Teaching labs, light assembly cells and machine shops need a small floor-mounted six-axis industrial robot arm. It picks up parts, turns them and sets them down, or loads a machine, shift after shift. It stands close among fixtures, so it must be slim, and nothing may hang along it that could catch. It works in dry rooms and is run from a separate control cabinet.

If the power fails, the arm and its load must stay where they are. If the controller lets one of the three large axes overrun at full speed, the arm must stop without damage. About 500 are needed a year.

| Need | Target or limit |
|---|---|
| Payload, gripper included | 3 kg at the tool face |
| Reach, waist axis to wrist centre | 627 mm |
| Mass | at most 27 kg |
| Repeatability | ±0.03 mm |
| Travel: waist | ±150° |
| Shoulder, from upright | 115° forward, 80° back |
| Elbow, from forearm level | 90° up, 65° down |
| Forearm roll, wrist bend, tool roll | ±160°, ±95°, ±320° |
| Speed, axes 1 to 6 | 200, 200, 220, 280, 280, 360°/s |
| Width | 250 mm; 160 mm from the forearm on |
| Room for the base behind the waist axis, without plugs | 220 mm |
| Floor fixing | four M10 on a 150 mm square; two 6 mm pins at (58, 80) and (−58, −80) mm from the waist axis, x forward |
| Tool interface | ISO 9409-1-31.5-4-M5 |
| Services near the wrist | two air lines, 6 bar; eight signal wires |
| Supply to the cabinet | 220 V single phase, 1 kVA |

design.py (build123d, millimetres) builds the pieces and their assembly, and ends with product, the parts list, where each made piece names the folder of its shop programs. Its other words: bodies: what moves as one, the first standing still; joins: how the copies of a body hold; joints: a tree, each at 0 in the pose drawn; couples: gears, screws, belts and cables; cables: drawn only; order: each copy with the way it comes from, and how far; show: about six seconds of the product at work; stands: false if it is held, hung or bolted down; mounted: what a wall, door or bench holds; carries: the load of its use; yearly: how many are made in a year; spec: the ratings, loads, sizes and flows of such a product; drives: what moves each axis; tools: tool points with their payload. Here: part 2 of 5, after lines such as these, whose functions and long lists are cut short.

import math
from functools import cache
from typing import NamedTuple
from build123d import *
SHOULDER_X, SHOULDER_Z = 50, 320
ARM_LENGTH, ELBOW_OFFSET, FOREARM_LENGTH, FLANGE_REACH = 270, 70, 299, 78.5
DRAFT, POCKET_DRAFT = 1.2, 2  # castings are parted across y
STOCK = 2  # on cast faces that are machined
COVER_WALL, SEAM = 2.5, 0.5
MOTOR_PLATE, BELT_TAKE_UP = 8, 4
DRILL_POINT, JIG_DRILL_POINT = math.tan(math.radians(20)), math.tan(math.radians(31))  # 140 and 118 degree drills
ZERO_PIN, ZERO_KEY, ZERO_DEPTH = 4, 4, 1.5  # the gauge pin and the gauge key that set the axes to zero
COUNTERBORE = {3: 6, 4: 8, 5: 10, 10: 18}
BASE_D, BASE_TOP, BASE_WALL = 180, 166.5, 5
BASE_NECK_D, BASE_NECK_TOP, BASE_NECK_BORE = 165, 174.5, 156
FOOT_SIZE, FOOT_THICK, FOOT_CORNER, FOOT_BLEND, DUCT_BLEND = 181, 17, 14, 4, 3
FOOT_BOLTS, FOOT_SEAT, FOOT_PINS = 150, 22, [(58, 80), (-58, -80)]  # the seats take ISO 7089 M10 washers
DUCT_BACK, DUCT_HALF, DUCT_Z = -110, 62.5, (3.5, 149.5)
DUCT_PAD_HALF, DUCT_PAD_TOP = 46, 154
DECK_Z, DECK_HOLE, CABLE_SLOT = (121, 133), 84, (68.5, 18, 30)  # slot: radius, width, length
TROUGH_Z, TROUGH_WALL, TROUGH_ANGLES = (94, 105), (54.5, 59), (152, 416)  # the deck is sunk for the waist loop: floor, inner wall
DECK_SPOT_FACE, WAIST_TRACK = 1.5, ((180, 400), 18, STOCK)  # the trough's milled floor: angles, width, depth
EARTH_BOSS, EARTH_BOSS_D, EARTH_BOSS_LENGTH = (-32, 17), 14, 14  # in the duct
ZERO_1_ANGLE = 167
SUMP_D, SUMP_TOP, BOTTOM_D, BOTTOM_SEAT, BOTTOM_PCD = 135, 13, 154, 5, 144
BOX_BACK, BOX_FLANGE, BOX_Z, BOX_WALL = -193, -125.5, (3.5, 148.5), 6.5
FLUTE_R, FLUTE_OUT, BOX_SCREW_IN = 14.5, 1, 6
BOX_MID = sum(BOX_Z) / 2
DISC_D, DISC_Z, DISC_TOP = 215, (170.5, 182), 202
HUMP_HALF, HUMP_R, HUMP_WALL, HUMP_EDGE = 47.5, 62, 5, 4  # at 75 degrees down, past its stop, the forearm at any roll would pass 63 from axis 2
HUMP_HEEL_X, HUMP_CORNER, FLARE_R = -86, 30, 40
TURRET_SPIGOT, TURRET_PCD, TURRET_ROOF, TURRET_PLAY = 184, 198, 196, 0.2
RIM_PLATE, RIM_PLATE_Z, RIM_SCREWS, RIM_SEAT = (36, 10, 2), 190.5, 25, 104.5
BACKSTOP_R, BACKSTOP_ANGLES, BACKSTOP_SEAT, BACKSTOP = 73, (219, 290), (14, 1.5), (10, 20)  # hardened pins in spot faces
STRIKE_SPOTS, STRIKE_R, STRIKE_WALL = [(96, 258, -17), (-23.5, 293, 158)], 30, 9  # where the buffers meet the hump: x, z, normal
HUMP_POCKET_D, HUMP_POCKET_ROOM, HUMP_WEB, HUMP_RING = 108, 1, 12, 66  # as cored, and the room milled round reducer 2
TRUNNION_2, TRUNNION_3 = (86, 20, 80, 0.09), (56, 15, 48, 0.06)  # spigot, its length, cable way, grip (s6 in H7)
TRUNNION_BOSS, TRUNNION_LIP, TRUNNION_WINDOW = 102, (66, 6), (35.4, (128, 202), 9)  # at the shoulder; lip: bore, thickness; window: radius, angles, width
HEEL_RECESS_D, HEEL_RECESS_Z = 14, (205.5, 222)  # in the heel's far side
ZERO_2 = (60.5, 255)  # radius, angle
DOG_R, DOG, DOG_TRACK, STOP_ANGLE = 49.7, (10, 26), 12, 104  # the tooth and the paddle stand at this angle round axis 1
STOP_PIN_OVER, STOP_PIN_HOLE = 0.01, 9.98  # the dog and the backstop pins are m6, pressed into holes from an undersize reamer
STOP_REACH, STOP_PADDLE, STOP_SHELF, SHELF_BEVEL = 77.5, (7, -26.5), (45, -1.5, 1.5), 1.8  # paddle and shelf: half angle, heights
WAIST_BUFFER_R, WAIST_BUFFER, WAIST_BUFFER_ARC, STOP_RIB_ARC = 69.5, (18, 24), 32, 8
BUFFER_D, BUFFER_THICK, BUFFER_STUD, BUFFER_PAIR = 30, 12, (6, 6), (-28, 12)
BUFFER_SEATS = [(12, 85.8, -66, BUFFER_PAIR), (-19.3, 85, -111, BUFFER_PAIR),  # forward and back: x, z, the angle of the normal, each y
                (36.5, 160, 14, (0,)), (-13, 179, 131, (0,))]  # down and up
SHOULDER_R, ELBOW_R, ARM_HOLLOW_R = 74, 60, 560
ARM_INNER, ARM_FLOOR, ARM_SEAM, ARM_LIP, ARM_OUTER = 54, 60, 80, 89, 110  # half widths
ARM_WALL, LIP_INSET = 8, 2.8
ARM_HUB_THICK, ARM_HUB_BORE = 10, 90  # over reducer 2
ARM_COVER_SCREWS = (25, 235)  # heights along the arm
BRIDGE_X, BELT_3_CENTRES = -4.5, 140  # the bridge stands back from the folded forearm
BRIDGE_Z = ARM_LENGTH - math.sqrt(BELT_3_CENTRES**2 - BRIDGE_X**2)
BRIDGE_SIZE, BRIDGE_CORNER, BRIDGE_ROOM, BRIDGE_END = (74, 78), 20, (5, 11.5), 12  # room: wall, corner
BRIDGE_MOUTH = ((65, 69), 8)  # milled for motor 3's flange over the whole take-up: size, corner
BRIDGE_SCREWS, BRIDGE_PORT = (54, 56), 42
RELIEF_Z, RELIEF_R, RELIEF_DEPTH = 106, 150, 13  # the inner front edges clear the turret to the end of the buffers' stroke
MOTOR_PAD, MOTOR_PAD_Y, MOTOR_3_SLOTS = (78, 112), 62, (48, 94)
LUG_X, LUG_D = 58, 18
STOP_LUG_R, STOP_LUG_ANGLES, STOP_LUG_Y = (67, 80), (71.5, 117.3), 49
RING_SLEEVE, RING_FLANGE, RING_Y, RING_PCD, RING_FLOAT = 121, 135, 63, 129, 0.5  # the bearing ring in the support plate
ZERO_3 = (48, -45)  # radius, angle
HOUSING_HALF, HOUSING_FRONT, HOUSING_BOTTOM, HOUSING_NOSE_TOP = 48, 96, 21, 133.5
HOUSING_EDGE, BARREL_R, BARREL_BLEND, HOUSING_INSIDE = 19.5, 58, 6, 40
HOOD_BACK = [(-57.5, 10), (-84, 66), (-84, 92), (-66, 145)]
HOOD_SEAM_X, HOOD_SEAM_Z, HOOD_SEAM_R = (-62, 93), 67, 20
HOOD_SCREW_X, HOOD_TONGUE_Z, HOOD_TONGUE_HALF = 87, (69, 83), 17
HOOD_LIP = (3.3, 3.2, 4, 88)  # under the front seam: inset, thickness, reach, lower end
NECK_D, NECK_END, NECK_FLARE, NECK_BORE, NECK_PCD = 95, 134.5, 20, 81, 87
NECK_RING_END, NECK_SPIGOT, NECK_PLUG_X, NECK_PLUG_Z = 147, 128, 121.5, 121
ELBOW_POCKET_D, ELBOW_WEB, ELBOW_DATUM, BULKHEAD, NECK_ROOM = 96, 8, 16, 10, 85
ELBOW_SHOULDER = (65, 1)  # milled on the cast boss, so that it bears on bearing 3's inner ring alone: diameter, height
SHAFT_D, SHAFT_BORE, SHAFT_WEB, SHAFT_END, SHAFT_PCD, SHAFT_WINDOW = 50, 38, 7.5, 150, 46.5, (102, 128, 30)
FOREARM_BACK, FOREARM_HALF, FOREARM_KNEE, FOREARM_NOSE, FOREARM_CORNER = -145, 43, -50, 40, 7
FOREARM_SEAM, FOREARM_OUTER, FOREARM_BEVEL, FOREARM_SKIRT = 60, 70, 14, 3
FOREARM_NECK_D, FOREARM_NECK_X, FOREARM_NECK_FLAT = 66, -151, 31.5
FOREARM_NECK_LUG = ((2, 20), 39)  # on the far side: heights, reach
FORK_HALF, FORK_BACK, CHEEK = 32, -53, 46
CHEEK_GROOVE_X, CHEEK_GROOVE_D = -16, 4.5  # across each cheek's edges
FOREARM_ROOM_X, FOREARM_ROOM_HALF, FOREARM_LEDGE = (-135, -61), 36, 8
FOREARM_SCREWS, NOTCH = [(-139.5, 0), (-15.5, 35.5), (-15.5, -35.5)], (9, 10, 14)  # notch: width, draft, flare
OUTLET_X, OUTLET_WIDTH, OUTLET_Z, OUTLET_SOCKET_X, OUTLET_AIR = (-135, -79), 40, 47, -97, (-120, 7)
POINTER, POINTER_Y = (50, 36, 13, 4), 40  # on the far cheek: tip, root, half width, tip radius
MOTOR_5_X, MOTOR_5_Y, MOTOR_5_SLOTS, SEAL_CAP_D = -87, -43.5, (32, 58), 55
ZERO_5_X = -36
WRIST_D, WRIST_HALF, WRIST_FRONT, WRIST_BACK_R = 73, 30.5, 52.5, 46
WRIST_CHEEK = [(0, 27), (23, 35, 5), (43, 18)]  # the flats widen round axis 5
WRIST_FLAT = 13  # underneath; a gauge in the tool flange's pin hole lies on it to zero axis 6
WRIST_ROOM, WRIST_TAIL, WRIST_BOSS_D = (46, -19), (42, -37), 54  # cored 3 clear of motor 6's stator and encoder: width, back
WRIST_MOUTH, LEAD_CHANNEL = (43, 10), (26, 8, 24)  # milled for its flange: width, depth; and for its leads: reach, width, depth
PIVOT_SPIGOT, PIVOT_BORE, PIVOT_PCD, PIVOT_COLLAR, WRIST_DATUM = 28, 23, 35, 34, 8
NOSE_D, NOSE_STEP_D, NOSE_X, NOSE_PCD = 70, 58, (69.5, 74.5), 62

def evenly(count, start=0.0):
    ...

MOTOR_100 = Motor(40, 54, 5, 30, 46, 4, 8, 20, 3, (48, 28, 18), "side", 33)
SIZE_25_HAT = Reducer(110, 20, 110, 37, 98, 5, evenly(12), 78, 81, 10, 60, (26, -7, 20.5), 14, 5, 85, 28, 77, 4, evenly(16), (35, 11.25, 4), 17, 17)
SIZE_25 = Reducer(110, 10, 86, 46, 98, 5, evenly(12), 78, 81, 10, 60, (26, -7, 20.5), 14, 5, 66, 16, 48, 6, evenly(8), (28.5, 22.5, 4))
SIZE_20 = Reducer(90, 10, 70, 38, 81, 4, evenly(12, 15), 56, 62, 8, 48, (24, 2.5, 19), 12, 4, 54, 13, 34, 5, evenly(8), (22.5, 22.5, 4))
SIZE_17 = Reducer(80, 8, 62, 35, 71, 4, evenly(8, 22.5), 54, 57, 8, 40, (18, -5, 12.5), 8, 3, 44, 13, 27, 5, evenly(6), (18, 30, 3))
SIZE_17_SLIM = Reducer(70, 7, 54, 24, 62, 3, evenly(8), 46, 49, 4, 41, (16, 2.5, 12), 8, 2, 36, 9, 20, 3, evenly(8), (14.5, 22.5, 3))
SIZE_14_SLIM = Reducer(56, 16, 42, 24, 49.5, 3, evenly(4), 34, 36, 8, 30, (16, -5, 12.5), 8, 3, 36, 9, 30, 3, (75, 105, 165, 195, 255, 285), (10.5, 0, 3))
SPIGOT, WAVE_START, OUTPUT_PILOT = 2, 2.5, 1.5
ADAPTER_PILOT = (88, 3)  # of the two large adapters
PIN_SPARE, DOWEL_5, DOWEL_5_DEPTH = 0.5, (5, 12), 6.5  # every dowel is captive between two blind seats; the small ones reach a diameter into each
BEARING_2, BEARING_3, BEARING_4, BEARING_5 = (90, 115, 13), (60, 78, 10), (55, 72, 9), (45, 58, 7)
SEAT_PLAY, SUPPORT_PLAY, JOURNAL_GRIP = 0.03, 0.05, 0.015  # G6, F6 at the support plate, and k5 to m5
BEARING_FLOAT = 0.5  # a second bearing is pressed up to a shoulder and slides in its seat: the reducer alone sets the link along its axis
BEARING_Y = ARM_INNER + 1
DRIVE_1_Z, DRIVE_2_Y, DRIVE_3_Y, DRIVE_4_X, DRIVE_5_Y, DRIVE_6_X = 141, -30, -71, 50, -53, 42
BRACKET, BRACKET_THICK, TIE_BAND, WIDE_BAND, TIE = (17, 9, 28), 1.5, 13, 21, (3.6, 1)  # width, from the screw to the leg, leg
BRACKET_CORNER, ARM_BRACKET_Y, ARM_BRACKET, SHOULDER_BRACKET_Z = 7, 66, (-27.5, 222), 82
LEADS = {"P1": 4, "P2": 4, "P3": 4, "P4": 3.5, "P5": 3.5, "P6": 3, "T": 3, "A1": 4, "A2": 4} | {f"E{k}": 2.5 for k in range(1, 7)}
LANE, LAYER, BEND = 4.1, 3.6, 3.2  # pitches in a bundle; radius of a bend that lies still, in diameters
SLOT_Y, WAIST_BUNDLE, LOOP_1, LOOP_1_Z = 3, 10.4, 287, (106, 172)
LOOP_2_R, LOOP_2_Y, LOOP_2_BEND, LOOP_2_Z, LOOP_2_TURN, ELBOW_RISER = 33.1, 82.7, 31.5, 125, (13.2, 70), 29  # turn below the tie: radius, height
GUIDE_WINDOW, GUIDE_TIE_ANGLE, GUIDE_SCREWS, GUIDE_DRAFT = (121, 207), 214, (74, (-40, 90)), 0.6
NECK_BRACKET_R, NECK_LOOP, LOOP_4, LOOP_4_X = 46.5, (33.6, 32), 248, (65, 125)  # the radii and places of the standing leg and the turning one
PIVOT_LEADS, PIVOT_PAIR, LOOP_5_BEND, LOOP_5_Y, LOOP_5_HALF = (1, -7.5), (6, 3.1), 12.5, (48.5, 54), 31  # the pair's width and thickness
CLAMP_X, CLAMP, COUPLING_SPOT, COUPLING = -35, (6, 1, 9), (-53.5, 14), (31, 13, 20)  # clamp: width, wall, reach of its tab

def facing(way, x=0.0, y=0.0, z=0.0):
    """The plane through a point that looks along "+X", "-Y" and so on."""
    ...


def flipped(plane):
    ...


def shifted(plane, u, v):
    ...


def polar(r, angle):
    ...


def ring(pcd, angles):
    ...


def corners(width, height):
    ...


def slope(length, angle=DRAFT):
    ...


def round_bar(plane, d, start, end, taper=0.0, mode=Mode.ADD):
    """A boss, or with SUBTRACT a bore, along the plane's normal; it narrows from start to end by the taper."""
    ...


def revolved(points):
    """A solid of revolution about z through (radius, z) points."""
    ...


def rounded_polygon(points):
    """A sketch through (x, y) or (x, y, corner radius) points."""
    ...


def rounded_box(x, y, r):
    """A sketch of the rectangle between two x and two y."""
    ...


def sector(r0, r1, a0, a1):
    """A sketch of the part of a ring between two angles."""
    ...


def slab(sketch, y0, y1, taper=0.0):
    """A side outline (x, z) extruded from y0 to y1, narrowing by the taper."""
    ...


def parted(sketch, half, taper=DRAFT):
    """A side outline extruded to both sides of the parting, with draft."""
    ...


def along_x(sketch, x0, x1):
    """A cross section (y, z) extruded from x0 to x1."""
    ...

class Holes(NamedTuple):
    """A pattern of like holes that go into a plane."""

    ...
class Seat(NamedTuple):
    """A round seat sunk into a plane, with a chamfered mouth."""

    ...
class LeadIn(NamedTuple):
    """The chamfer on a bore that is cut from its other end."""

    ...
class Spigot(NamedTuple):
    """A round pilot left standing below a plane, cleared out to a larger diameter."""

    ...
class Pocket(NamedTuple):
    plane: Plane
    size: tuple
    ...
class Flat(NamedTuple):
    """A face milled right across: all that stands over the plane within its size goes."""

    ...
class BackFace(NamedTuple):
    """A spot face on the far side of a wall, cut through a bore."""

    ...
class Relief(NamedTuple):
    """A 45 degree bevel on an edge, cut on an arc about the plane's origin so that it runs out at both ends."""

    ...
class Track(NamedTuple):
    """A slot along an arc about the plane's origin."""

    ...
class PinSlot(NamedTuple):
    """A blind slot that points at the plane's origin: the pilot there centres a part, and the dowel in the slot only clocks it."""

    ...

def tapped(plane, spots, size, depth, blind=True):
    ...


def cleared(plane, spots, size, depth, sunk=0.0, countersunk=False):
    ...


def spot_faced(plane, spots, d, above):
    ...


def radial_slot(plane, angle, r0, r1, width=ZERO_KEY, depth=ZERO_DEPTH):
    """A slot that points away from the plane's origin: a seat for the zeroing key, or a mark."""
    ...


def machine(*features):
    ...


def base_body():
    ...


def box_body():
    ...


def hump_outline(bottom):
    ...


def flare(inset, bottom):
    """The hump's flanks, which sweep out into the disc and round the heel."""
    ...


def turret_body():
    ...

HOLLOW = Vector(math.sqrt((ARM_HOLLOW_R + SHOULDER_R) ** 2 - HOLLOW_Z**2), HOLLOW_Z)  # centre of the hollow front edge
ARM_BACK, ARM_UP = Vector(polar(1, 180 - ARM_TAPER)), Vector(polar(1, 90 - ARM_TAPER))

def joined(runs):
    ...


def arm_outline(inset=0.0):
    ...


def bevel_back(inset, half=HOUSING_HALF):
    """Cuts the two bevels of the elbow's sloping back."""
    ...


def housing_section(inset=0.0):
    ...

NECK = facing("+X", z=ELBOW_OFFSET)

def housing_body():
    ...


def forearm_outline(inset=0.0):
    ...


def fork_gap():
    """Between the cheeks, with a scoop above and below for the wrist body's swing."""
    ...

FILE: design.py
@cache
def forearm_body():
    with BuildPart() as body:
        add(parted(forearm_outline(-slope(FOREARM_SEAM)), FOREARM_SEAM + STOCK))
        edge = FOREARM_NOSE + (FOREARM_HALF - FOREARM_NOSE) * CHEEK_GROOVE_X / FOREARM_KNEE + slope(FOREARM_SEAM - FORK_HALF)
        for side, z in corners(2, 2 * edge):
            round_bar(facing("+Y", CHEEK_GROOVE_X, z=z), CHEEK_GROOVE_D, side * (FOREARM_SEAM + STOCK + 1), side * (FORK_HALF - 1), DRAFT, Mode.SUBTRACT)
        with BuildPart():
            add(facing("+X") * revolved([(0, FOREARM_NECK_X - STOCK - 1), (FOREARM_NECK_D / 2, FOREARM_NECK_X - STOCK),
                                         (FOREARM_NECK_D / 2, FOREARM_BACK - 3), (0, FOREARM_BACK - 3)]))
            split(bisect_by=facing("+Y", y=-FOREARM_NECK_FLAT))
        round_bar(facing("+X"), FOREARM_NECK_D + 4, FOREARM_BACK - 3, FOREARM_BACK + 1, -35)
        add(slab(rounded_box((FOREARM_NECK_X + 0.5, FOREARM_BACK + 2), FOREARM_NECK_LUG[0], 2), 20, FOREARM_NECK_LUG[1], DRAFT))
        add(parted(rounded_polygon([(OUTLET_X[0], 30), (OUTLET_X[1], 30), (OUTLET_X[1], OUTLET_Z + STOCK), (OUTLET_X[0], OUTLET_Z + STOCK)]),
                   OUTLET_WIDTH / 2))
        tip, root, half, r = POINTER
        add(slab(rounded_polygon([(root, -half), (tip + r / 2, 0, r), (root, half)]), 0, POINTER_Y, DRAFT))
    return body.part


@cache
def wrist_body():
    with BuildPart() as body:
        round_bar(facing("+X"), WRIST_D, -WRIST_BACK_R - 1, WRIST_FRONT + 9)
        with BuildSketch(mode=Mode.PRIVATE) as side:
            Circle(WRIST_BACK_R)
            Rectangle(WRIST_FRONT + STOCK + 1, 2 * WRIST_BACK_R - 2, align=(Align.MIN, Align.CENTER))
        add(parted(side.sketch, WRIST_HALF + STOCK), mode=Mode.INTERSECT)
        for way in (1, -1):
            round_bar(facing("+Y"), WRIST_BOSS_D + 1, 0, way * (WRIST_HALF + STOCK), DRAFT)
        add(parted(rounded_polygon([*[(x, -z, *r) for x, z, *r in WRIST_CHEEK], *WRIST_CHEEK[::-1]]), WRIST_HALF + STOCK))
        add(parted(rounded_polygon([(18, 30), (35, 30), (34, 39, 2), (18, 39, 2)]), 8))  # the pad on top
    return body.part


# ---------------------------------------------------------------- where the drives sit
# z points to the reducer's output. DRIVE lies in the link that carries the drive, OUTPUT in the link that it turns.
DRIVE_1 = OUTPUT_1 = facing("+Z", z=DRIVE_1_Z)
DRIVE_2, OUTPUT_2 = facing("-Y", SHOULDER_X, DRIVE_2_Y, SHOULDER_Z), facing("-Y", y=DRIVE_2_Y)
DRIVE_3, OUTPUT_3 = facing("+Y", y=DRIVE_3_Y, z=ARM_LENGTH), facing("+Y", y=DRIVE_3_Y)
DRIVE_4, OUTPUT_4 = facing("+X", DRIVE_4_X, z=ELBOW_OFFSET), facing("+X", DRIVE_4_X - FOREARM_LENGTH)
DRIVE_5 = OUTPUT_5 = facing("+Y", y=DRIVE_5_Y)
DRIVE_6 = OUTPUT_6 = facing("+X", DRIVE_6_X)
MOTOR_3_FACE, MOTOR_5_FACE = facing("-Y", BRIDGE_X, -MOTOR_PAD_Y, BRIDGE_Z), facing("-Y", MOTOR_5_X, MOTOR_5_Y)


def case_ring(size):
    return ring(size.pcd, size.angles)


def output_ring(size):
    return ring(size.out_pcd, size.out_angles)


def output_seat(output, size):
    """The pilot that centres a link on a reducer's output."""
    return Seat(flipped(output.offset(size.length - OUTPUT_PILOT)), size.out_d, OUTPUT_PILOT, 0.3)


def pin_hole(face, spot, d):
    return Holes(face, [spot], d, d + PIN_SPARE, "reamed", True)


def output_pin(output, size):
    """The link's slot for the dowel in a reducer's output."""
    r, angle, d = size.pin
    return PinSlot(flipped(output.offset(size.length)), r, -angle, d)


def adapter_seat(drive, depth, room, bored):
    """The face that a large adapter lies on, and the bore that centres it."""
    face = drive.offset(-SIZE_25.adapter)
    return [Seat(face.offset(depth), SIZE_25.d + 2 * room, depth, 0, cored=DECK_HOLE), Seat(face, ADAPTER_PILOT[0], bored, cored=DECK_HOLE)]


def bracket_hole(seat, depth, blind=False):
    return tapped(seat, [(0, 0)], 4, depth, blind)


# The seats of the five harness brackets: on the deck, the turret plate, the support plate (two) and the bulkhead. A seat's y points to the leg.
BRACKET_BACK = BRACKET_THICK + BRACKET[1]
SLOT_BRACKET = SLOT_Y - LANE / 2 + WAIST_BUNDLE + BRACKET_BACK
DECK_SEAT, PLATE_SEAT = (Plane((-CABLE_SLOT[0], SLOT_BRACKET, z), x_dir=(-1, 0, 0), z_dir=(0, 0, 1)) for z in (TROUGH_Z[1], DISC_Z[1] + 2.5))
ARM_SEAT, SHOULDER_BRACKET_SEAT = (Plane((x, ARM_BRACKET_Y, z), x_dir=(0, 0, -1), z_dir=(0, 1, 0))
                                   for x, z in (ARM_BRACKET, (LOOP_2_R - 2 * LOOP_2_BEND + LANE / 2 + BRACKET_BACK, SHOULDER_BRACKET_Z)))
NECK_SEAT = Plane((DRIVE_4_X - SIZE_17.adapter - BULKHEAD, 0, ELBOW_OFFSET + NECK_BRACKET_R - BRACKET_BACK), x_dir=(0, -1, 0), z_dir=(-1, 0, 0))


# ---------------------------------------------------------------- base
DUCT_FACE = facing("-X", DUCT_BACK, z=BOX_MID)
BOX_CORNERS = corners(2 * (DUCT_HALF - BOX_SCREW_IN), BOX_Z[1] - BOX_Z[0] - 2 * BOX_SCREW_IN - 1)
BOTTOM_RING = ring(BOTTOM_PCD, evenly(4, 45))
DECK_TAP = bracket_hole(DECK_SEAT, TROUGH_Z[1] - TROUGH_Z[0] + 1)
DECK_HOLDS = cleared(facing("+Z", z=DECK_Z[1]), ring(SIZE_25_HAT.pcd, evenly(3, 15)), 5, DECK_Z[1] - DECK_Z[0] + 1)  # hold the casting on the mill
DECK_HEADS, EARTH_SEAT = facing("-Z", z=DECK_Z[0] + DECK_SPOT_FACE), facing("-X", DUCT_BACK, *EARTH_BOSS)
BASE_CUTS = [
    Flat(facing("-Z"), (FOOT_SIZE + 4, FOOT_SIZE + 4), 6),
    Seat(facing("-Z"), BOTTOM_D, BOTTOM_SEAT, cored=SUMP_D),
    tapped(facing("-Z", z=BOTTOM_SEAT), BOTTOM_RING, 4, SUMP_TOP - BOTTOM_SEAT + 1, blind=False),
    cleared(facing("-Z"), corners(FOOT_BOLTS, FOOT_BOLTS), 10, FOOT_THICK + 1),
    Holes(facing("-Z"), [(x, -y) for x, y in FOOT_PINS], 6, FOOT_THICK + 1, "reamed"),
    Flat(facing("+Z", z=BASE_NECK_TOP), (BASE_NECK_D + 6, BASE_NECK_D + 6)),
    Spigot(facing("+Z", z=BASE_NECK_TOP), BASE_NECK_D, BASE_NECK_TOP - BASE_TOP, BASE_D + 4, 1),
    Seat(facing("+Z", z=BASE_NECK_TOP), BASE_NECK_BORE, 20, cored=BASE_NECK_BORE - 2 * STOCK),
    radial_slot(facing("+Z", z=BASE_TOP), ZERO_1_ANGLE, BASE_NECK_D / 2 + 0.5, BASE_D / 2 + 6),
    *adapter_seat(DRIVE_1, DECK_Z[1] - DRIVE_1_Z + SIZE_25_HAT.adapter, 5.5, ADAPTER_PILOT[1] + 1),
    Track(facing("+Z", z=TROUGH_Z[1]), CABLE_SLOT[0], *WAIST_TRACK),
    cleared(DRIVE_1.offset(-SIZE_25_HAT.adapter), case_ring(SIZE_25_HAT), 5, 11),
    spot_faced(DECK_HEADS, case_ring(SIZE_25_HAT), COUNTERBORE[5], DECK_SPOT_FACE + 1),
    spot_faced(facing("+Z", z=FOOT_THICK - 3.5), corners(FOOT_BOLTS, FOOT_BOLTS), FOOT_SEAT, 5),
    Flat(DUCT_FACE, (2 * DUCT_HALF + 4, DUCT_PAD_TOP + 8)),
    tapped(DUCT_FACE, BOX_CORNERS, 4, 12),
    tapped(EARTH_SEAT, [(0, 0)], 4, 8.5),
]


def duct_room(x0, x1):
    y, z, c = DUCT_HALF - BOX_WALL, (BOX_Z[1] - BOX_Z[0]) / 2 - BOX_WALL - 1, 15
    half = [(y - c, -z, 6), (y, c - z, 6), (y, z - c, 6), (y - c, z, 6)]
    return Pos(0, 0, BOX_MID) * along_x(rounded_polygon(half + [(-p[0], -p[1], p[2]) for p in half]), x0, x1)


def earth_boss():
    with BuildPart() as boss:
        round_bar(EARTH_SEAT, EARTH_BOSS_D, -EARTH_BOSS_LENGTH, STOCK + 1)
    return boss.part


def round_sector(r0, r1, angles, z0, z1, outer=False):
    """Part of a ring about axis 1, with its inner or its outer foot rounded."""
    with BuildPart() as part:
        with BuildSketch(Plane.XZ.rotated((0, 0, angles[0]))):
            add(rounded_polygon([*([(r0, z0), (r1, z0, 3)] if outer else [(r0, z0, 3), (r1, z0)]), (r1, z1), (r0, z1)]))
        revolve(axis=Axis.Z, revolution_arc=angles[1] - angles[0])
    return part.part


@cache
def base_room():
    r, neck, (deck0, deck1), past = BASE_D / 2 - BASE_WALL, BASE_NECK_BORE / 2 - STOCK, DECK_Z, 8
    with BuildPart() as room:
        with BuildSketch(Plane.XZ):
            add(rounded_polygon([(0, -past), (SUMP_D / 2, -past), (SUMP_D / 2, SUMP_TOP), (r, SUMP_TOP, 5), (r, deck0, 5), (DECK_HOLE / 2, deck0),
                                 (DECK_HOLE / 2, deck1), (r, deck1, 3),
                                 (r, BASE_TOP - 14, 5), (neck, BASE_TOP - 5, 5), (neck, BASE_NECK_TOP + past), (0, BASE_NECK_TOP + past)]))
        revolve(axis=Axis.Z)
        with BuildPart():
            add(duct_room(DUCT_BACK - past, -50))
            round_bar(Plane.XY, BASE_D, TROUGH_Z[0], BASE_TOP, mode=Mode.SUBTRACT)
            round_bar(Plane.XY, BASE_D, 0, SUMP_TOP, mode=Mode.SUBTRACT)
        ends = (TROUGH_ANGLES[0] - 4.5, TROUGH_ANGLES[1] + 4.5)
        add(round_sector(TROUGH_WALL[0], r + 2, ends, TROUGH_Z[0], deck0 + 1), mode=Mode.SUBTRACT)
        add(round_sector(TROUGH_WALL[1], r - 1, TROUGH_ANGLES, TROUGH_Z[1], deck1 + 4, outer=True))
        with BuildSketch(Plane.XY.offset(TROUGH_Z[0] - 2)):
            with Locations((-CABLE_SLOT[0] - 1, 0)):
                RectangleRounded(CABLE_SLOT[1] + 2, CABLE_SLOT[2] + 2, 3)
        extrude(amount=TROUGH_Z[1] - TROUGH_Z[0] + 4)
        with BuildSketch(Plane.XY.offset(deck1 - 1)):  # the ribs behind the waist buffers
            for side in (1, -1):
                near = STOP_ANGLE + side * (STOP_PADDLE[0] + WAIST_BUFFER_ARC)
                add(sector(WAIST_BUFFER_R - WAIST_BUFFER[0] / 2 + 1, r + 1, *sorted((near, near + side * STOP_RIB_ARC))))
        extrude(amount=WAIST_BUFFER[1] + 1, mode=Mode.SUBTRACT)
        add(earth_boss(), mode=Mode.SUBTRACT)
    return room.part


def make_base():
    with BuildPart() as base:
        add(base_body())
        add(base_room(), mode=Mode.SUBTRACT)
        machine(*BASE_CUTS, DECK_HOLDS, DECK_TAP)
    return base.part


# ---------------------------------------------------------------- connector box
BOX_FACE = facing("-X", BOX_BACK, z=BOX_MID)
FLUTES = corners(2 * (DUCT_HALF + FLUTE_OUT), BOX_Z[1] - BOX_Z[0] + 2 * FLUTE_OUT - 1)
PLATE_SCREWS = [(y, side * (BOX_Z[1] - BOX_MID - BOX_WALL / 2 - 0.8)) for side in (1, -1) for y in (-38, 0, 38)]
BOX_CUTS = [
    Flat(flipped(DUCT_FACE), (2 * DUCT_HALF + 4, DUCT_PAD_TOP)),
    cleared(flipped(DUCT_FACE), BOX_CORNERS, 4, DUCT_BACK - BOX_FLANGE + 1),
    Flat(BOX_FACE, (2 * DUCT_HALF + 4, DUCT_PAD_TOP)),
    *[Seat(shifted(BOX_FACE, *spot), 2 * FLUTE_R, BOX_FLANGE - BOX_BACK, 0) for spot in FLUTES],
    tapped(BOX_FACE, PLATE_SCREWS, 3, 7),
]


def make_connector_box():
    with BuildPart() as box:
        add(box_body())
        add(duct_room(BOX_BACK - 8, DUCT_BACK + 8), mode=Mode.SUBTRACT)
        machine(*BOX_CUTS)
    return box.part


# ---------------------------------------------------------------- turret
TURRET_RING, TURRET_PIN = ring(TURRET_PCD, evenly(8)), polar(TURRET_PCD / 2, 202.5)
SHOULDER_SEAT = DRIVE_2.offset(-SIZE_25.adapter)
SHOULDER_AXIS = facing("+Y", SHOULDER_X, 0, SHOULDER_Z)
SHOULDER_BOSS, SHOULDER_TIP = SHOULDER_AXIS.offset(BEARING_Y), SHOULDER_AXIS.offset(BEARING_Y + BEARING_2[2])
BACKSTOP_FACE = facing("-Y", SHOULDER_X, BACKSTOP_SEAT[1] - HUMP_HALF, SHOULDER_Z)
BACKSTOP_SPOTS, BACKSTOP_DEPTH = ring(2 * BACKSTOP_R, BACKSTOP_ANGLES), 13.5
GUIDE_RING = ring(*GUIDE_SCREWS)
RIM_SEATS = [facing("-Y", y=-RIM_SEAT, z=RIM_PLATE_Z), facing("+Y", y=RIM_SEAT, z=RIM_PLATE_Z)]
RIM_SPOTS = [(-RIM_SCREWS / 2, 0), (RIM_SCREWS / 2, 0)]
TURRET_CUTS = [
    Flat(facing("-Z", z=DISC_Z[1]), (DISC_D + 4, DISC_D + 4), 6),
    Seat(facing("-Z", z=DISC_Z[1]), TURRET_SPIGOT, 3, cored=TURRET_SPIGOT - 6),
    tapped(facing("-Z", z=DISC_Z[1]), TURRET_RING, 5, 11),
    Holes(facing("-Z", z=DISC_Z[1]), [(TURRET_PIN[0], -TURRET_PIN[1])], 5, DOWEL_5_DEPTH, "reamed", True),
    # The adapter's seat and the trunnion's are line-bored from the near side in one set-up.
    *adapter_seat(DRIVE_2, HUMP_HALF + SHOULDER_SEAT.origin.Y + 0.5, HUMP_POCKET_ROOM, HUMP_WEB + 1),
    Seat(flipped(SHOULDER_BOSS.offset(-TRUNNION_2[1] - 1)), TRUNNION_2[0], TRUNNION_2[1] + STOCK + 2, 0, cored=TRUNNION_2[0] - 2 * STOCK, fit=True),
    tapped(SHOULDER_SEAT, case_ring(SIZE_25), 5, HUMP_WEB + 1, blind=False),
    spot_faced(BACKSTOP_FACE, BACKSTOP_SPOTS, BACKSTOP_SEAT[0], BACKSTOP_SEAT[1] + 1),
    Holes(BACKSTOP_FACE, BACKSTOP_SPOTS, STOP_PIN_HOLE, BACKSTOP_DEPTH, "reamed", True, above=BACKSTOP_SEAT[1] + 0.6),
    pin_hole(facing("-Y", SHOULDER_X, -HUMP_HALF, SHOULDER_Z), polar(*ZERO_2), ZERO_PIN),
    Flat(SHOULDER_BOSS, (TRUNNION_BOSS + 2,) * 2),
    LeadIn(SHOULDER_BOSS, *TRUNNION_2[:2]),
    *[Pocket(seat.offset(4), (RIM_PLATE[0] + 0.4, RIM_PLATE[1] + 0.4), RIM_PLATE[1] / 2 + 0.1, 4) for seat in RIM_SEATS],
    *[tapped(seat, RIM_SPOTS, 3, 6) for seat in RIM_SEATS],
]
HEEL_RECESS = Holes(facing("+Z", z=HEEL_RECESS_Z[1]), [polar(TURRET_PCD / 2, ZERO_1_ANGLE)], HEEL_RECESS_D, HEEL_RECESS_Z[1] - HEEL_RECESS_Z[0],
                    blind=True, point=JIG_DRILL_POINT)


@cache
def turret_room():
    axis, w = facing("-Y", SHOULDER_X, 0, SHOULDER_Z), HUMP_WALL
    web = -SHOULDER_SEAT.origin.Y
    edges = hump_outline(DISC_Z[1] - 20).wire().offset_2d(-w).edges()
    side = Face(Wire(joined([[e @ 0, e @ 1] if e.geom_type == GeomType.LINE else [e @ 0, e @ 0.5, e @ 1] for e in edges if e.length > 0.01])))
    with BuildPart() as room:
        add(flare(w, TURRET_ROOF - 6))
        add(slab(side, -DISC_D / 2, DISC_D / 2), mode=Mode.INTERSECT)
        add(revolved([(0, 0), (TURRET_SPIGOT / 2 - 4, 0), (TURRET_SPIGOT / 2 - 4, DISC_TOP + FLARE_R), (DISC_D, SHOULDER_Z),
                      (0, 2 * SHOULDER_Z)]), mode=Mode.INTERSECT)
        round_bar(Plane.XY, TURRET_SPIGOT - 6, DISC_Z[1] - 8, TURRET_ROOF)
        round_bar(axis, 2 * HUMP_RING, web - HUMP_WEB, HUMP_HALF + 9, mode=Mode.SUBTRACT)
        for spot in BACKSTOP_SPOTS:
            round_bar(shifted(axis, *spot), BACKSTOP[0] + 12, HUMP_HALF - BACKSTOP_DEPTH - 8, HUMP_HALF + 9, mode=Mode.SUBTRACT)
        for x, z, angle in STRIKE_SPOTS:
            round_bar(shifted(facing("-Y", x, 0, z), *polar(STRIKE_R - STRIKE_WALL, angle)), 2 * STRIKE_R, -HUMP_HALF, HUMP_HALF + 9, mode=Mode.SUBTRACT)
        round_bar(SHOULDER_BOSS, TRUNNION_BOSS, -TRUNNION_2[1], 0, mode=Mode.SUBTRACT)
        round_bar(axis, HUMP_POCKET_D, HUMP_HALF + 4, web + 3, POCKET_DRAFT)
        round_bar(axis, DECK_HOLE, 0, web + 4)
        round_bar(SHOULDER_BOSS, TRUNNION_2[0] - 2 * STOCK, -TRUNNION_2[1] - 2, 6)
    return room.part


def make_turret():
    with BuildPart() as turret:
        add(turret_body())
        add(turret_room(), mode=Mode.SUBTRACT)
        machine(*TURRET_CUTS, HEEL_RECESS)
    return turret.part


# ---------------------------------------------------------------- lower arm and its support plate
def cover_screw_planes(side):
    """Where the screws of an arm cover bear on its skirt: two on the straight back, two on the hollow front."""
    y = side * (ARM_LIP - 3.5)
    back = [(ARM_BACK * (SHOULDER_R - 0.1) + ARM_UP * z, ARM_BACK) for z in ARM_COVER_SCREWS]
    ways = [Vector(math.sqrt(ARM_HOLLOW_R**2 - (HOLLOW.Y - z) ** 2), HOLLOW.Y - z).normalized() for z in ARM_COVER_SCREWS]
    front = [(HOLLOW - way * (ARM_HOLLOW_R + 0.1), way) for way in ways]
    return [Plane((p.X, y, p.Y), x_dir=(0, 1, 0), z_dir=(n.X, 0, n.Y)) for p, n in back + front]

def lip_holes(side):
    return [tapped(plane.offset(0.1 - LIP_INSET), [(0, 0)], 3, ARM_WALL - LIP_INSET + 1, blind=False) for plane in cover_screw_planes(side)]


RELIEF = HOLLOW - Vector(math.sqrt(ARM_HOLLOW_R**2 - (HOLLOW.Y - RELIEF_Z) ** 2), HOLLOW.Y - RELIEF_Z) * (1 - RELIEF_R / ARM_HOLLOW_R)


def edge_relief(side, depth=RELIEF_DEPTH):
    return Relief(facing("+Y" if side < 0 else "-Y", RELIEF.X, side * ARM_INNER, RELIEF.Y), RELIEF_R, depth)


def tray(side, stock):
    """One side of the lower arm as cast: a floor, and a wall that has the cover's outline at the seam."""
    with BuildPart() as part:
        add(slab(arm_outline(-slope(ARM_SEAM - ARM_INNER + stock)), side * (ARM_INNER - stock), side * (ARM_LIP + STOCK), DRAFT))
        add(slab(arm_outline(ARM_WALL - 0.5), side * (ARM_LIP + STOCK + 1), side * ARM_FLOOR, POCKET_DRAFT), mode=Mode.SUBTRACT)
        fillet([e for e in part.edges() if abs(e.center().Y - side * ARM_FLOOR) < 0.01], 3)
        with BuildPart():  # a gusset behind the relief
            add(edge_relief(side, RELIEF_DEPTH + ARM_WALL).cutters())
            add(slab(arm_outline(2), side * (ARM_INNER + 1), side * ARM_SEAM), mode=Mode.INTERSECT)
    return part.part


def cut_lip(side):
    with BuildPart() as waste:
        add(slab(arm_outline(-2), side * ARM_SEAM, side * (ARM_LIP + 1)))
        add(slab(arm_outline(LIP_INSET), side * (ARM_SEAM - 1), side * (ARM_LIP + 2)), mode=Mode.SUBTRACT)
    return waste.part


ARM_MIDDLE, ARM_SPAN = (ARM_LENGTH + ELBOW_R - SHOULDER_R) / 2, (2 * SHOULDER_R + 4, ARM_LENGTH + ELBOW_R + SHOULDER_R + 4)
SHOULDER_WEB = OUTPUT_2.offset(SIZE_25.length + ARM_HUB_THICK)
BRIDGE_FACE = facing("+Y", BRIDGE_X, ARM_INNER, BRIDGE_Z)
BUFFER_FACES = [Plane(Vector(x, y, z) - Vector(cos, 0, sin) * slope(y - ys[0]), x_dir=(sin, 0, -cos), z_dir=(cos, slope(1), sin))
                for x, z, angle, ys in BUFFER_SEATS for cos, sin in [polar(1, angle)] for y in ys]
BUFFER_HOLES = [tapped(face, [(0, 0)], BUFFER_STUD[0], *hole) for face, hole in zip(BUFFER_FACES, [(13, False)] * 5 + [(8, True)])]
ELBOW_SEAT = flipped(DRIVE_3.offset(SIZE_20.flange))
ARM_CUTS = [
    Flat(facing("-Y", y=-ARM_LIP, z=ARM_MIDDLE), ARM_SPAN),
    Seat(SHOULDER_WEB.offset(STOCK), SIZE_25.out_d - 2, STOCK, 0),
    cleared(SHOULDER_WEB, output_ring(SIZE_25), 6, ARM_HUB_THICK + 3),
    Pocket(MOTOR_3_FACE.offset(STOCK), (MOTOR_PAD[0] + 2, MOTOR_PAD[1] + 2), 6.5, STOCK),
    Pocket(MOTOR_3_FACE, *BRIDGE_MOUTH, MOTOR_PAD_Y - ARM_INNER + 0.5),
    tapped(MOTOR_3_FACE, corners(*MOTOR_3_SLOTS), 4, MOTOR_PAD_Y - ARM_INNER + 1.5, blind=False),
    Seat(ELBOW_SEAT.offset(STOCK), SIZE_20.d + 6, STOCK, 0, cored=SIZE_20.body - 6),
    Seat(ELBOW_SEAT, SIZE_20.body, 8, cored=SIZE_20.body - 6),
    tapped(ELBOW_SEAT, case_ring(SIZE_20), 4, 8, blind=False),
    Flat(BRIDGE_FACE, (BRIDGE_SIZE[0] + 4, BRIDGE_SIZE[1] + 4)),
    tapped(BRIDGE_FACE, corners(*BRIDGE_SCREWS), 5, 10),
    Seat(output_seat(OUTPUT_2, SIZE_25).plane.offset(STOCK), ARM_HUB_BORE, STOCK, 0),
    output_seat(OUTPUT_2, SIZE_25),
    output_pin(OUTPUT_2, SIZE_25),
    edge_relief(-1),
    Holes(facing("+Y", y=-ARM_INNER), [polar(ZERO_2[0], -ZERO_2[1])], ZERO_PIN, ARM_FLOOR - ARM_INNER + 1, "reamed"),
]


def bridge_outline(inset=0.0, corner=None):
    w, h = (size / 2 - inset for size in BRIDGE_SIZE)
    return rounded_box((BRIDGE_X - w, BRIDGE_X + w), (BRIDGE_Z - h, BRIDGE_Z + h), corner or BRIDGE_CORNER - inset)


def bridge_mouth():
    """As cored."""
    (w, h), corner = (size / 2 - STOCK for size in BRIDGE_MOUTH[0]), BRIDGE_MOUTH[1]
    return rounded_box((BRIDGE_X - w, BRIDGE_X + w), (BRIDGE_Z - h, BRIDGE_Z + h), corner + STOCK)


def buffer_rib(*seats):
    """It rises from the floor of the arm along the bridge. Its flank is the seat of a buffer; with two seats, the flanks meet in a ridge."""
    ys, half = seats[0][3], BUFFER_D / 2 + 2
    flanks = [Pos(x, z) * Rot(0, 0, angle) * Pos(slope(ys[0] + ARM_INNER + 1), 0) for x, z, angle, _ in seats]
    on = lambda flank, u, v: tuple((flank * Pos(u, v)).position)[:2]
    ridge = [(*tuple(a.y_axis.intersect(b.y_axis))[:2], 2) for a, b in zip(flanks, flanks[1:])]
    outline = [(*on(flanks[-1], 0, -half), 2), *ridge, (*on(flanks[0], 0, half), 2), on(flanks[0], -26, half - 3), on(flanks[-1], -26, 3 - half)]
    return slab(rounded_polygon(outline), -ARM_INNER - 1, ys[-1] + half, DRAFT)


@cache
def arm_body():
    web = -SHOULDER_WEB.origin.Y
    with BuildPart() as body:
        add(tray(-1, 0))
        add(slab(bridge_outline(-slope(2 * ARM_INNER)), -ARM_INNER - 1, ARM_INNER + STOCK, DRAFT))
        add([buffer_rib(*BUFFER_SEATS[:2]), *map(buffer_rib, BUFFER_SEATS[2:])])
        round_bar(Plane.XZ, ARM_HUB_BORE + 18, ARM_FLOOR - 1, web + STOCK, POCKET_DRAFT)
        round_bar(facing("-Y", z=ARM_LENGTH), SIZE_20.d + 4, ARM_FLOOR - 1, STOCK - ELBOW_SEAT.origin.Y, 10)
        add(slab(rounded_box(*[(mid - size / 2, mid + size / 2) for mid, size in zip((BRIDGE_X, BRIDGE_Z), MOTOR_PAD)], 7), 1 - ARM_FLOOR,
                 -MOTOR_PAD_Y - STOCK, POCKET_DRAFT))
        for x in (-28, 22):  # ribs
            for z in ((46, BRIDGE_Z - MOTOR_PAD[1] / 2 - 3), (BRIDGE_Z + MOTOR_PAD[1] / 2 + 3, ARM_LENGTH - 47)):
                add(slab(rounded_box((x, x + 6), z, 2), 1 - ARM_FLOOR, -ARM_FLOOR - 12, POCKET_DRAFT))
        with BuildSketch(mode=Mode.PRIVATE) as lug:
            with Locations((LUG_X, ARM_LENGTH)):
                Circle(LUG_D / 2)
            add(arm_outline(ARM_WALL - 2), mode=Mode.SUBTRACT)
        add(slab(lug.sketch, -ARM_INNER, -ARM_SEAM, DRAFT))
        add(slab(sector(*STOP_LUG_R, *STOP_LUG_ANGLES), -ARM_INNER - 1, -STOP_LUG_Y, POCKET_DRAFT))
    return body.part


def arm_room():
    with BuildPart() as room:
        add(slab(bridge_outline(*BRIDGE_ROOM), -ARM_INNER, ARM_INNER - BRIDGE_END))
        add(slab(bridge_mouth(), -MOTOR_PAD_Y - 6, 1 - ARM_INNER))
        round_bar(BRIDGE_FACE, BRIDGE_PORT, -BRIDGE_END - 1, 6)
        round_bar(ELBOW_SEAT, SIZE_20.body - 6, -12, 6)
        round_bar(Plane.XZ, ARM_HUB_BORE + 5, ARM_INNER - 1, -output_seat(OUTPUT_2, SIZE_25).plane.origin.Y - STOCK, POCKET_DRAFT)
    return room.part


def make_lower_arm():
    with BuildPart() as arm:
        add(arm_body())
        add(arm_room(), mode=Mode.SUBTRACT)
        add(cut_lip(-1), mode=Mode.SUBTRACT)
        machine(*ARM_CUTS, *lip_holes(-1), *BUFFER_HOLES)
    return arm.part


# The support plate has no dowels: bearing 3 locates it. Bearing 2 sits in a ring that floats in the plate, finds the centre distance
# by itself and is tightened last.
SUPPORT_HEADS, RING_FACE, RING_SCREWS = BRIDGE_FACE.offset(8), facing("+Y", y=RING_Y), ring(RING_PCD, evenly(8))
RING_HOLE = RING_SLEEVE + 2 * RING_FLOAT
SUPPORT_CUTS = [
    Flat(facing("-Y", y=ARM_INNER, z=ARM_MIDDLE), ARM_SPAN),
    Seat(facing("-Y", y=ARM_INNER), RING_HOLE, RING_Y + STOCK + 1 - ARM_INNER, cored=RING_HOLE - 6),
    Seat(facing("-Y", y=ARM_INNER, z=ARM_LENGTH), BEARING_3[1] + SUPPORT_PLAY, BEARING_Y - ARM_INNER + BEARING_3[2] + BEARING_FLOAT,
         cored=BEARING_3[1] - 6),
    cleared(flipped(BRIDGE_FACE), corners(*BRIDGE_SCREWS), 5, 11),
    Holes(facing("-Y", y=ARM_INNER, z=ARM_LENGTH), [polar(*ZERO_3)], ZERO_PIN, ARM_FLOOR - ARM_INNER + 1, "reamed"),
    edge_relief(1),
    Flat(facing("+Y", y=ARM_LIP, z=ARM_MIDDLE), ARM_SPAN),
    spot_faced(SUPPORT_HEADS, corners(*BRIDGE_SCREWS), COUNTERBORE[5], STOCK + 1),
    Seat(facing("+Y", y=ARM_LIP), RING_FLANGE + 2 * RING_FLOAT, ARM_LIP - RING_Y, 0, cored=RING_HOLE - 6),
    tapped(RING_FACE, RING_SCREWS, 3, RING_Y - ARM_INNER + 1, blind=False),
    *[cut for seat in (ARM_SEAT, SHOULDER_BRACKET_SEAT) for cut in (spot_faced(seat, [(0, 0)], 20, STOCK + 1), bracket_hole(seat, 7.5, blind=True))],
]


@cache
def support_body():
    with BuildPart() as body:
        add(tray(1, STOCK))
        round_bar(facing("+Y"), RING_FLANGE + 4, ARM_FLOOR - 1, RING_Y + STOCK, POCKET_DRAFT)
        round_bar(facing("+Y", z=ARM_LENGTH), BEARING_3[1] + 8, ARM_FLOOR - 1, BEARING_Y + BEARING_3[2] + 3, POCKET_DRAFT)
        add(slab(bridge_outline(1), ARM_FLOOR - 1, SUPPORT_HEADS.origin.Y + STOCK, 20))
        for seat in (ARM_SEAT, SHOULDER_BRACKET_SEAT):
            round_bar(seat, 17, ARM_FLOOR - ARM_BRACKET_Y - 1, STOCK, 10)
        for x, z, d in ((0, 0, RING_HOLE - 6), (0, ARM_LENGTH, BEARING_3[1] - 6), (BRIDGE_X, BRIDGE_Z, BRIDGE_PORT)):
            round_bar(facing("+Y", x, z=z), d + 1, ARM_SEAM, ARM_INNER - STOCK - 1, POCKET_DRAFT, Mode.SUBTRACT)
    return body.part


def make_support_plate():
    with BuildPart() as plate:
        add(support_body())
        add(cut_lip(1), mode=Mode.SUBTRACT)
        machine(*SUPPORT_CUTS, *lip_holes(1))
    return plate.part


# ---------------------------------------------------------------- elbow housing
ELBOW_WEB_FACE = OUTPUT_3.offset(SIZE_20.length + ELBOW_WEB)
ELBOW_BOSS, ELBOW_FLOOR = facing("+Y", y=BEARING_Y), flipped(OUTPUT_3.offset(SIZE_20.length))
NECK_FACE, BULKHEAD_FACE = NECK.offset(NECK_END), DRIVE_4.offset(-SIZE_17.adapter)
NECK_RING = ring(NECK_PCD, evenly(6))
HOOD_LUG = facing("+Z", HOOD_SCREW_X, z=HOUSING_NOSE_TOP - COVER_WALL)
HOOD_TONGUE = facing("-X", HOOD_BACK[1][0] + COVER_WALL, z=sum(HOOD_TONGUE_Z) / 2)
TONGUE_SPOTS = [(6 - HOOD_TONGUE_HALF, 0), (HOOD_TONGUE_HALF - 6, 0)]
NECK_PLUG = facing("+Z", NECK_PLUG_X, z=NECK_PLUG_Z)
HOUSING_CUTS = [
    Seat(output_seat(OUTPUT_3, SIZE_20).plane.offset(STOCK), SIZE_20.body + 6, STOCK, 0),
    output_seat(OUTPUT_3, SIZE_20),
    output_pin(OUTPUT_3, SIZE_20),
    cleared(ELBOW_FLOOR, output_ring(SIZE_20), 5, ELBOW_WEB + 3),
    # The datum bore is cut with the reducer's pilot, and the trunnion's seat is bored from the far side with the spindle clocked into it.
    Seat(ELBOW_FLOOR, ELBOW_DATUM, ELBOW_WEB + 3, 0, fit=True),
    Flat(ELBOW_BOSS, (BEARING_3[0] + 14,) * 2),
    Spigot(ELBOW_BOSS, *ELBOW_SHOULDER, BEARING_3[1], 0),
    Seat(ELBOW_BOSS, TRUNNION_3[0], TRUNNION_3[1] + 1, cored=TRUNNION_3[0] - 2 * STOCK),
    pin_hole(facing("+Y", y=HOUSING_HALF), polar(ZERO_3[0], -ZERO_3[1]), ZERO_PIN),
    Flat(NECK_FACE, (NECK_D + 8, NECK_D + 8)),
    Seat(NECK_FACE, NECK_BORE, 20, cored=NECK_BORE - 4),
    tapped(NECK_FACE, NECK_RING, 3, 7),
    Seat(BULKHEAD_FACE.offset(4), SIZE_17.d, 4, 0, cored=MOTOR_100.corner + 4, fit=True),
    Pocket(HOOD_LUG.offset(STOCK + 1), (11.5, 24), 3, STOCK + 1),
    tapped(HOOD_LUG, [(0, 0)], 5, 9),
    spot_faced(NECK_PLUG, [(0, 0)], 16, STOCK + 1),
    tapped(NECK_PLUG, [(0, 0)], 5, 13, blind=False),
    Flat(HOOD_TONGUE, (2 * HOOD_TONGUE_HALF + 4, 24)),
    tapped(HOOD_TONGUE, TONGUE_SPOTS, 3, 9),
]
WEB_HEADS = spot_faced(ELBOW_WEB_FACE, output_ring(SIZE_20), COUNTERBORE[5], STOCK + 1)
BULKHEAD_HOLES = [tapped(BULKHEAD_FACE, case_ring(SIZE_17), 4, BULKHEAD + 1, blind=False), bracket_hole(NECK_SEAT, BULKHEAD + 1)]


@cache
def housing_room():
    back, inside, web = HOOD_SEAM_X[0] + 7, HOUSING_INSIDE, ELBOW_WEB_FACE.origin.Y + STOCK
    with BuildPart() as room:
        add(slab(rounded_polygon([(back, HOOD_SEAM_Z + 9), (back, 22), (-40, -5), (20, -5), (20, HOOD_SEAM_Z + 9)]), -inside, inside))
        add(along_x(housing_section(HOUSING_HALF - inside), 15, HOUSING_FRONT - 8))
        bevel_back(6)
        round_bar(facing("+Y"), 2 * (BARREL_R - 7), -inside, inside)
        round_bar(facing("+Y"), ELBOW_POCKET_D + 12, -HOUSING_HALF, web, mode=Mode.SUBTRACT)
        round_bar(NECK, NECK_ROOM, BULKHEAD_FACE.origin.X + 4, NECK_END - 16)
        round_bar(NECK, NECK_BORE - 4, NECK_END - 17, NECK_END + 8)
        round_bar(facing("+Y"), TRUNNION_3[0] - 2 * STOCK, inside - 2, BEARING_Y + 6)
    return room.part


def housing_pocket():
    """The pocket for reducer 3."""
    with BuildPart() as pocket:
        round_bar(Plane.XZ, ELBOW_POCKET_D, HOUSING_HALF + 1, STOCK + OUTPUT_PILOT - DRIVE_3_Y - SIZE_20.length, POCKET_DRAFT)
    return pocket.part


@cache
def housing_inserts():
    """What stands inside the hood: the bulkhead of drive 4, three lips under the seams, and the lugs for the hood's screws."""
    x, (z0, z1) = BULKHEAD_FACE.origin.X, HOOD_TONGUE_Z
    with BuildPart() as parts:
        round_bar(NECK, SIZE_17.d + 8, x - BULKHEAD, x + 4)
        add(along_x(rounded_box((-HOUSING_INSIDE - 1, HOUSING_INSIDE + 1), (44, HOOD_SEAM_Z - 1), 1), x - BULKHEAD, x + 4))
        round_bar(NECK, MOTOR_100.corner + 4, x - BULKHEAD - 1, x + 5, mode=Mode.SUBTRACT)
        for side in (1, -1):
            add(slab(rounded_box((-30, x - BULKHEAD - 6), (HOOD_SEAM_Z - 5, HOOD_SEAM_Z + 6), 3), side * (HOUSING_INSIDE + 0.5),
                     side * (HOUSING_HALF - COVER_WALL - 1)))
        add(slab(rounded_polygon([(HOOD_TONGUE.origin.X - STOCK, z0), (HOOD_TONGUE.origin.X - STOCK, z1), (HOOD_SEAM_X[0] + 6, z1),
                                  (HOOD_SEAM_X[0] + 6, z0 - 16), (HOOD_SEAM_X[0] + 1, z0 - 16)]), -HOOD_TONGUE_HALF, HOOD_TONGUE_HALF))
        inset, thick, reach, low = HOOD_LIP
        with BuildSketch(mode=Mode.PRIVATE) as lip:
            add(housing_section(inset))
            add(housing_section(inset + thick), mode=Mode.SUBTRACT)
            add(rounded_box((-60, 60), (low, 150), 1), mode=Mode.INTERSECT)
        add(along_x(lip.sketch, HOOD_SEAM_X[1] - reach, HOOD_SEAM_X[1] + 1))
        top = HOOD_LUG.origin.Z
        add(slab(rounded_polygon([(HOOD_SCREW_X - 5, top - 14), (HOOD_SCREW_X - 5, top + STOCK), (HOOD_SCREW_X + 5, top + STOCK),
                                  (HOOD_SCREW_X + 5, top - 1), (HOOD_SEAM_X[1] + 2, top - 1), (HOOD_SEAM_X[1] + 2, top - 17)]), -7, 7))
    return parts.part


def make_elbow_housing():
    with BuildPart() as housing:
        add(housing_body())
        add([housing_room(), housing_pocket()], mode=Mode.SUBTRACT)
        add(housing_inserts())
        machine(*HOUSING_CUTS, WEB_HEADS, *BULKHEAD_HOLES)
    return housing.part


# ---------------------------------------------------------------- forearm
FOREARM_SIDES = [facing("-Y", y=-FOREARM_SEAM), facing("+Y", y=FOREARM_SEAM)]
FOREARM_MIDDLE, FOREARM_SPAN = (FOREARM_BACK + FOREARM_NOSE) / 2, (FOREARM_NOSE - FOREARM_BACK + 6, 2 * FOREARM_HALF + 6)
BELT_BAY_X = (FOREARM_ROOM_X[0] + 1, -25)
SHAFT_FACE, SHAFT_RING, SHAFT_PIN = facing("-X", SHAFT_END - FOREARM_LENGTH), ring(SHAFT_PCD, evenly(6)), 90
SHAFT_HEADS = facing("+X", FOREARM_ROOM_X[0] - STOCK)
OUTLET_FACE = facing("+Z", sum(OUTLET_X) / 2, z=OUTLET_Z)
OUTLET_SCREWS = corners(OUTLET_X[1] - OUTLET_X[0] - 10, OUTLET_WIDTH - 9)
LOOP_5_CURL = Vector(PIVOT_LEADS[0] - LOOP_5_BEND, PIVOT_LEADS[1] + BEND * LEADS["P6"])  # where motor 6's leads curl into their turn
CLAMP_FOOT = Plane((CLAMP_X, CHEEK, -LOOP_5_CURL.length - LOOP_5_BEND), x_dir=(0, 0, 1), z_dir=(0, 1, 0))
COUPLING_FOOT = facing("+Y", COUPLING_SPOT[0], CHEEK, COUPLING_SPOT[1] + COUPLING[2] - 4)
WRIST_SEAT = flipped(DRIVE_5.offset(SIZE_17_SLIM.flange))
FOREARM_CUTS = [
    *[Flat(shifted(side, FOREARM_MIDDLE, 0), FOREARM_SPAN) for side in FOREARM_SIDES],
    Pocket(shifted(FOREARM_SIDES[0], sum(BELT_BAY_X) / 2, 0), (BELT_BAY_X[1] - BELT_BAY_X[0], 2 * FOREARM_ROOM_HALF + 1), 9, FOREARM_SEAM - CHEEK),
    Seat(FOREARM_SIDES[0], SIZE_17_SLIM.d + 1, FOREARM_SEAM - CHEEK, 0),
    Seat(WRIST_SEAT, SIZE_17_SLIM.body, CHEEK - FORK_HALF + 1, cored=SIZE_17_SLIM.body - 5),
    tapped(WRIST_SEAT, case_ring(SIZE_17_SLIM), 3, 10.5),
    Pocket(MOTOR_5_FACE.offset(CHEEK + MOTOR_5_Y), (MOTOR_5_SLOTS[0] + 19 + BELT_TAKE_UP, 2 * FOREARM_ROOM_HALF), 6, CHEEK + MOTOR_5_Y),
    tapped(MOTOR_5_FACE, corners(*MOTOR_5_SLOTS), 4, FOREARM_LEDGE + 1, blind=False),
    Seat(facing("+Y", y=CHEEK), BEARING_5[1] + SEAT_PLAY, CHEEK - PIVOT_COLLAR + BEARING_FLOAT, cored=BEARING_5[1] - 5),
    Holes(facing("+Y", y=CHEEK), [(ZERO_5_X, 0)], ZERO_PIN, CHEEK - FORK_HALF + 1, "reamed"),
    tapped(CLAMP_FOOT, [(CLAMP[2], 0)], 3, 5.5),
    tapped(COUPLING_FOOT, [(0, 0)], 3, 8),
    *[tapped(side, FOREARM_SCREWS, 3, 8) for side in FOREARM_SIDES],
    Flat(facing("-X", FOREARM_NECK_X), (FOREARM_NECK_D + 4,) * 2),
    Seat(facing("-X", FOREARM_NECK_X), BEARING_4[0], SHAFT_FACE.origin.X - FOREARM_NECK_X, cored=SHAFT_BORE),
    cleared(SHAFT_FACE, SHAFT_RING, 4, 15),
    PinSlot(SHAFT_FACE, SHAFT_PCD / 2, -SHAFT_PIN, 3),
    radial_slot(facing("-X", FOREARM_NECK_X), -90, FOREARM_NECK_D / 2 + 1, FOREARM_HALF + 6, depth=FOREARM_BACK - FOREARM_NECK_X + ZERO_DEPTH),
    BackFace(flipped(SHAFT_HEADS), SEAL_CAP_D, 4, SHAFT_BORE),
    Flat(OUTLET_FACE, (OUTLET_X[1] - OUTLET_X[0] + 2, OUTLET_WIDTH + 2)),
    Pocket(OUTLET_FACE, (42, 23), 6, OUTLET_Z - FOREARM_ROOM_HALF + 1),
    tapped(OUTLET_FACE, OUTLET_SCREWS, 3, 7),
    Seat(facing("+X", FORK_BACK), SEAL_CAP_D, FORK_BACK - FOREARM_ROOM_X[1] + 1, cored=SEAL_CAP_D - 5),
]


@cache
def forearm_room():
    (x0, x1), z, ledge, out = FOREARM_ROOM_X, FOREARM_ROOM_HALF, MOTOR_5_Y + FOREARM_LEDGE, FOREARM_SEAM + 6
    with BuildSketch() as bay:
        add(rounded_box(BELT_BAY_X, (-z, z), 9))
        Circle(SIZE_17_SLIM.d / 2)
    with BuildSketch() as rough_bay:
        add(bay.sketch)
        offset(amount=-STOCK, kind=Kind.INTERSECTION)
    with BuildPart() as room:
        add(slab(rounded_polygon([(x0, -z, 6), (x1 - 11, -z, 4), (x1, 7 - z, 4), (x1, z - 7, 4), (x1 - 11, z, 4), (x0, z, 6)]), ledge, CHEEK + 1))
        add([slab(outline, CHEEK, out) for outline in (bay.sketch, rounded_box((FORK_BACK, -10), (-LOOP_5_HALF, LOOP_5_HALF), 6))])
        add(slab(rough_bay.sketch, -CHEEK - STOCK, -out))
        add(slab(rounded_box((MOTOR_5_X - 24, MOTOR_5_X + 24), (-22, 22), 4), -CHEEK - STOCK - 1, ledge + 1))
        add(fork_gap())
        round_bar(facing("+Y"), BEARING_5[1] - 5, 0, CHEEK + 1)
        round_bar(facing("-Y"), SIZE_17_SLIM.body - 5, 0, CHEEK + STOCK + 1)
        round_bar(facing("+X"), SEAL_CAP_D - 5, x1 - 1, FORK_BACK + 1)
        round_bar(facing("+X"), SHAFT_BORE, FOREARM_NECK_X - 6, x0 + 1)
    return room.part


def make_forearm():
    with BuildPart() as forearm:
        add(forearm_body())
        add(forearm_room(), mode=Mode.SUBTRACT)
        machine(*FOREARM_CUTS)
    return forearm.part


# ---------------------------------------------------------------- wrist body
WRIST_FACE, PIVOT_FACE = facing("+X", WRIST_FRONT), facing("+Y", y=WRIST_HALF)
NOSE_RING, PIVOT_RING = ring(NOSE_PCD, evenly(4, 45)), ring(PIVOT_PCD, evenly(4))
WRIST_HEADS, MOTOR_6_FACE = facing("+Y", y=-WRIST_MOUTH[0] / 2 - 3), DRIVE_6.offset(-SIZE_14_SLIM.adapter)
WRIST_WALL = WRIST_HALF - WRIST_ROOM[0] / 2
WRIST_CUTS = [
    *[Flat(facing(way, 4, y), (108, WRIST_D + 4)) for way, y in (("-Y", -WRIST_HALF), ("+Y", WRIST_HALF))],
    output_seat(OUTPUT_5, SIZE_17_SLIM),
    output_pin(OUTPUT_5, SIZE_17_SLIM),
    cleared(flipped(OUTPUT_5.offset(SIZE_17_SLIM.length)), output_ring(SIZE_17_SLIM), 3, 9),
    # The datum bore is cut with the reducer's pilot, and the pivot's seat is bored from the far side with the spindle clocked into it.
    Seat(flipped(OUTPUT_5.offset(SIZE_17_SLIM.length)), WRIST_DATUM, WRIST_WALL + 1, 0, fit=True),
    Seat(PIVOT_FACE, PIVOT_SPIGOT, WRIST_WALL + 1, cored=PIVOT_SPIGOT - 4),
    tapped(PIVOT_FACE, PIVOT_RING, 3, WRIST_WALL + 1, blind=False),
    pin_hole(PIVOT_FACE, (ZERO_5_X, 0), ZERO_PIN),
    Pocket(facing("-Z", WRIST_FRONT, z=-WRIST_D / 2), (2 * WRIST_FLAT, 40), 4, ZERO_DEPTH),
    spot_faced(WRIST_HEADS, output_ring(SIZE_17_SLIM), COUNTERBORE[3], 4),
    Flat(WRIST_FACE, (WRIST_D + 4, WRIST_D + 4)),
    Seat(WRIST_FACE, SIZE_14_SLIM.d, WRIST_FRONT - DRIVE_6_X + SIZE_14_SLIM.adapter, cored=WRIST_MOUTH[0] - 2 * STOCK - 1),
    Pocket(MOTOR_6_FACE, (WRIST_MOUTH[0],) * 2, 6, WRIST_MOUTH[1] + 1),
    Pocket(shifted(MOTOR_6_FACE, LEAD_CHANNEL[0] - 7, -PIVOT_LEADS[1]), (14, LEAD_CHANNEL[1]), LEAD_CHANNEL[1] / 2 - 0.005, LEAD_CHANNEL[2]),
    tapped(MOTOR_6_FACE, case_ring(SIZE_14_SLIM), 3, 7.5),
    tapped(WRIST_FACE, NOSE_RING, 3, 7.5),
]
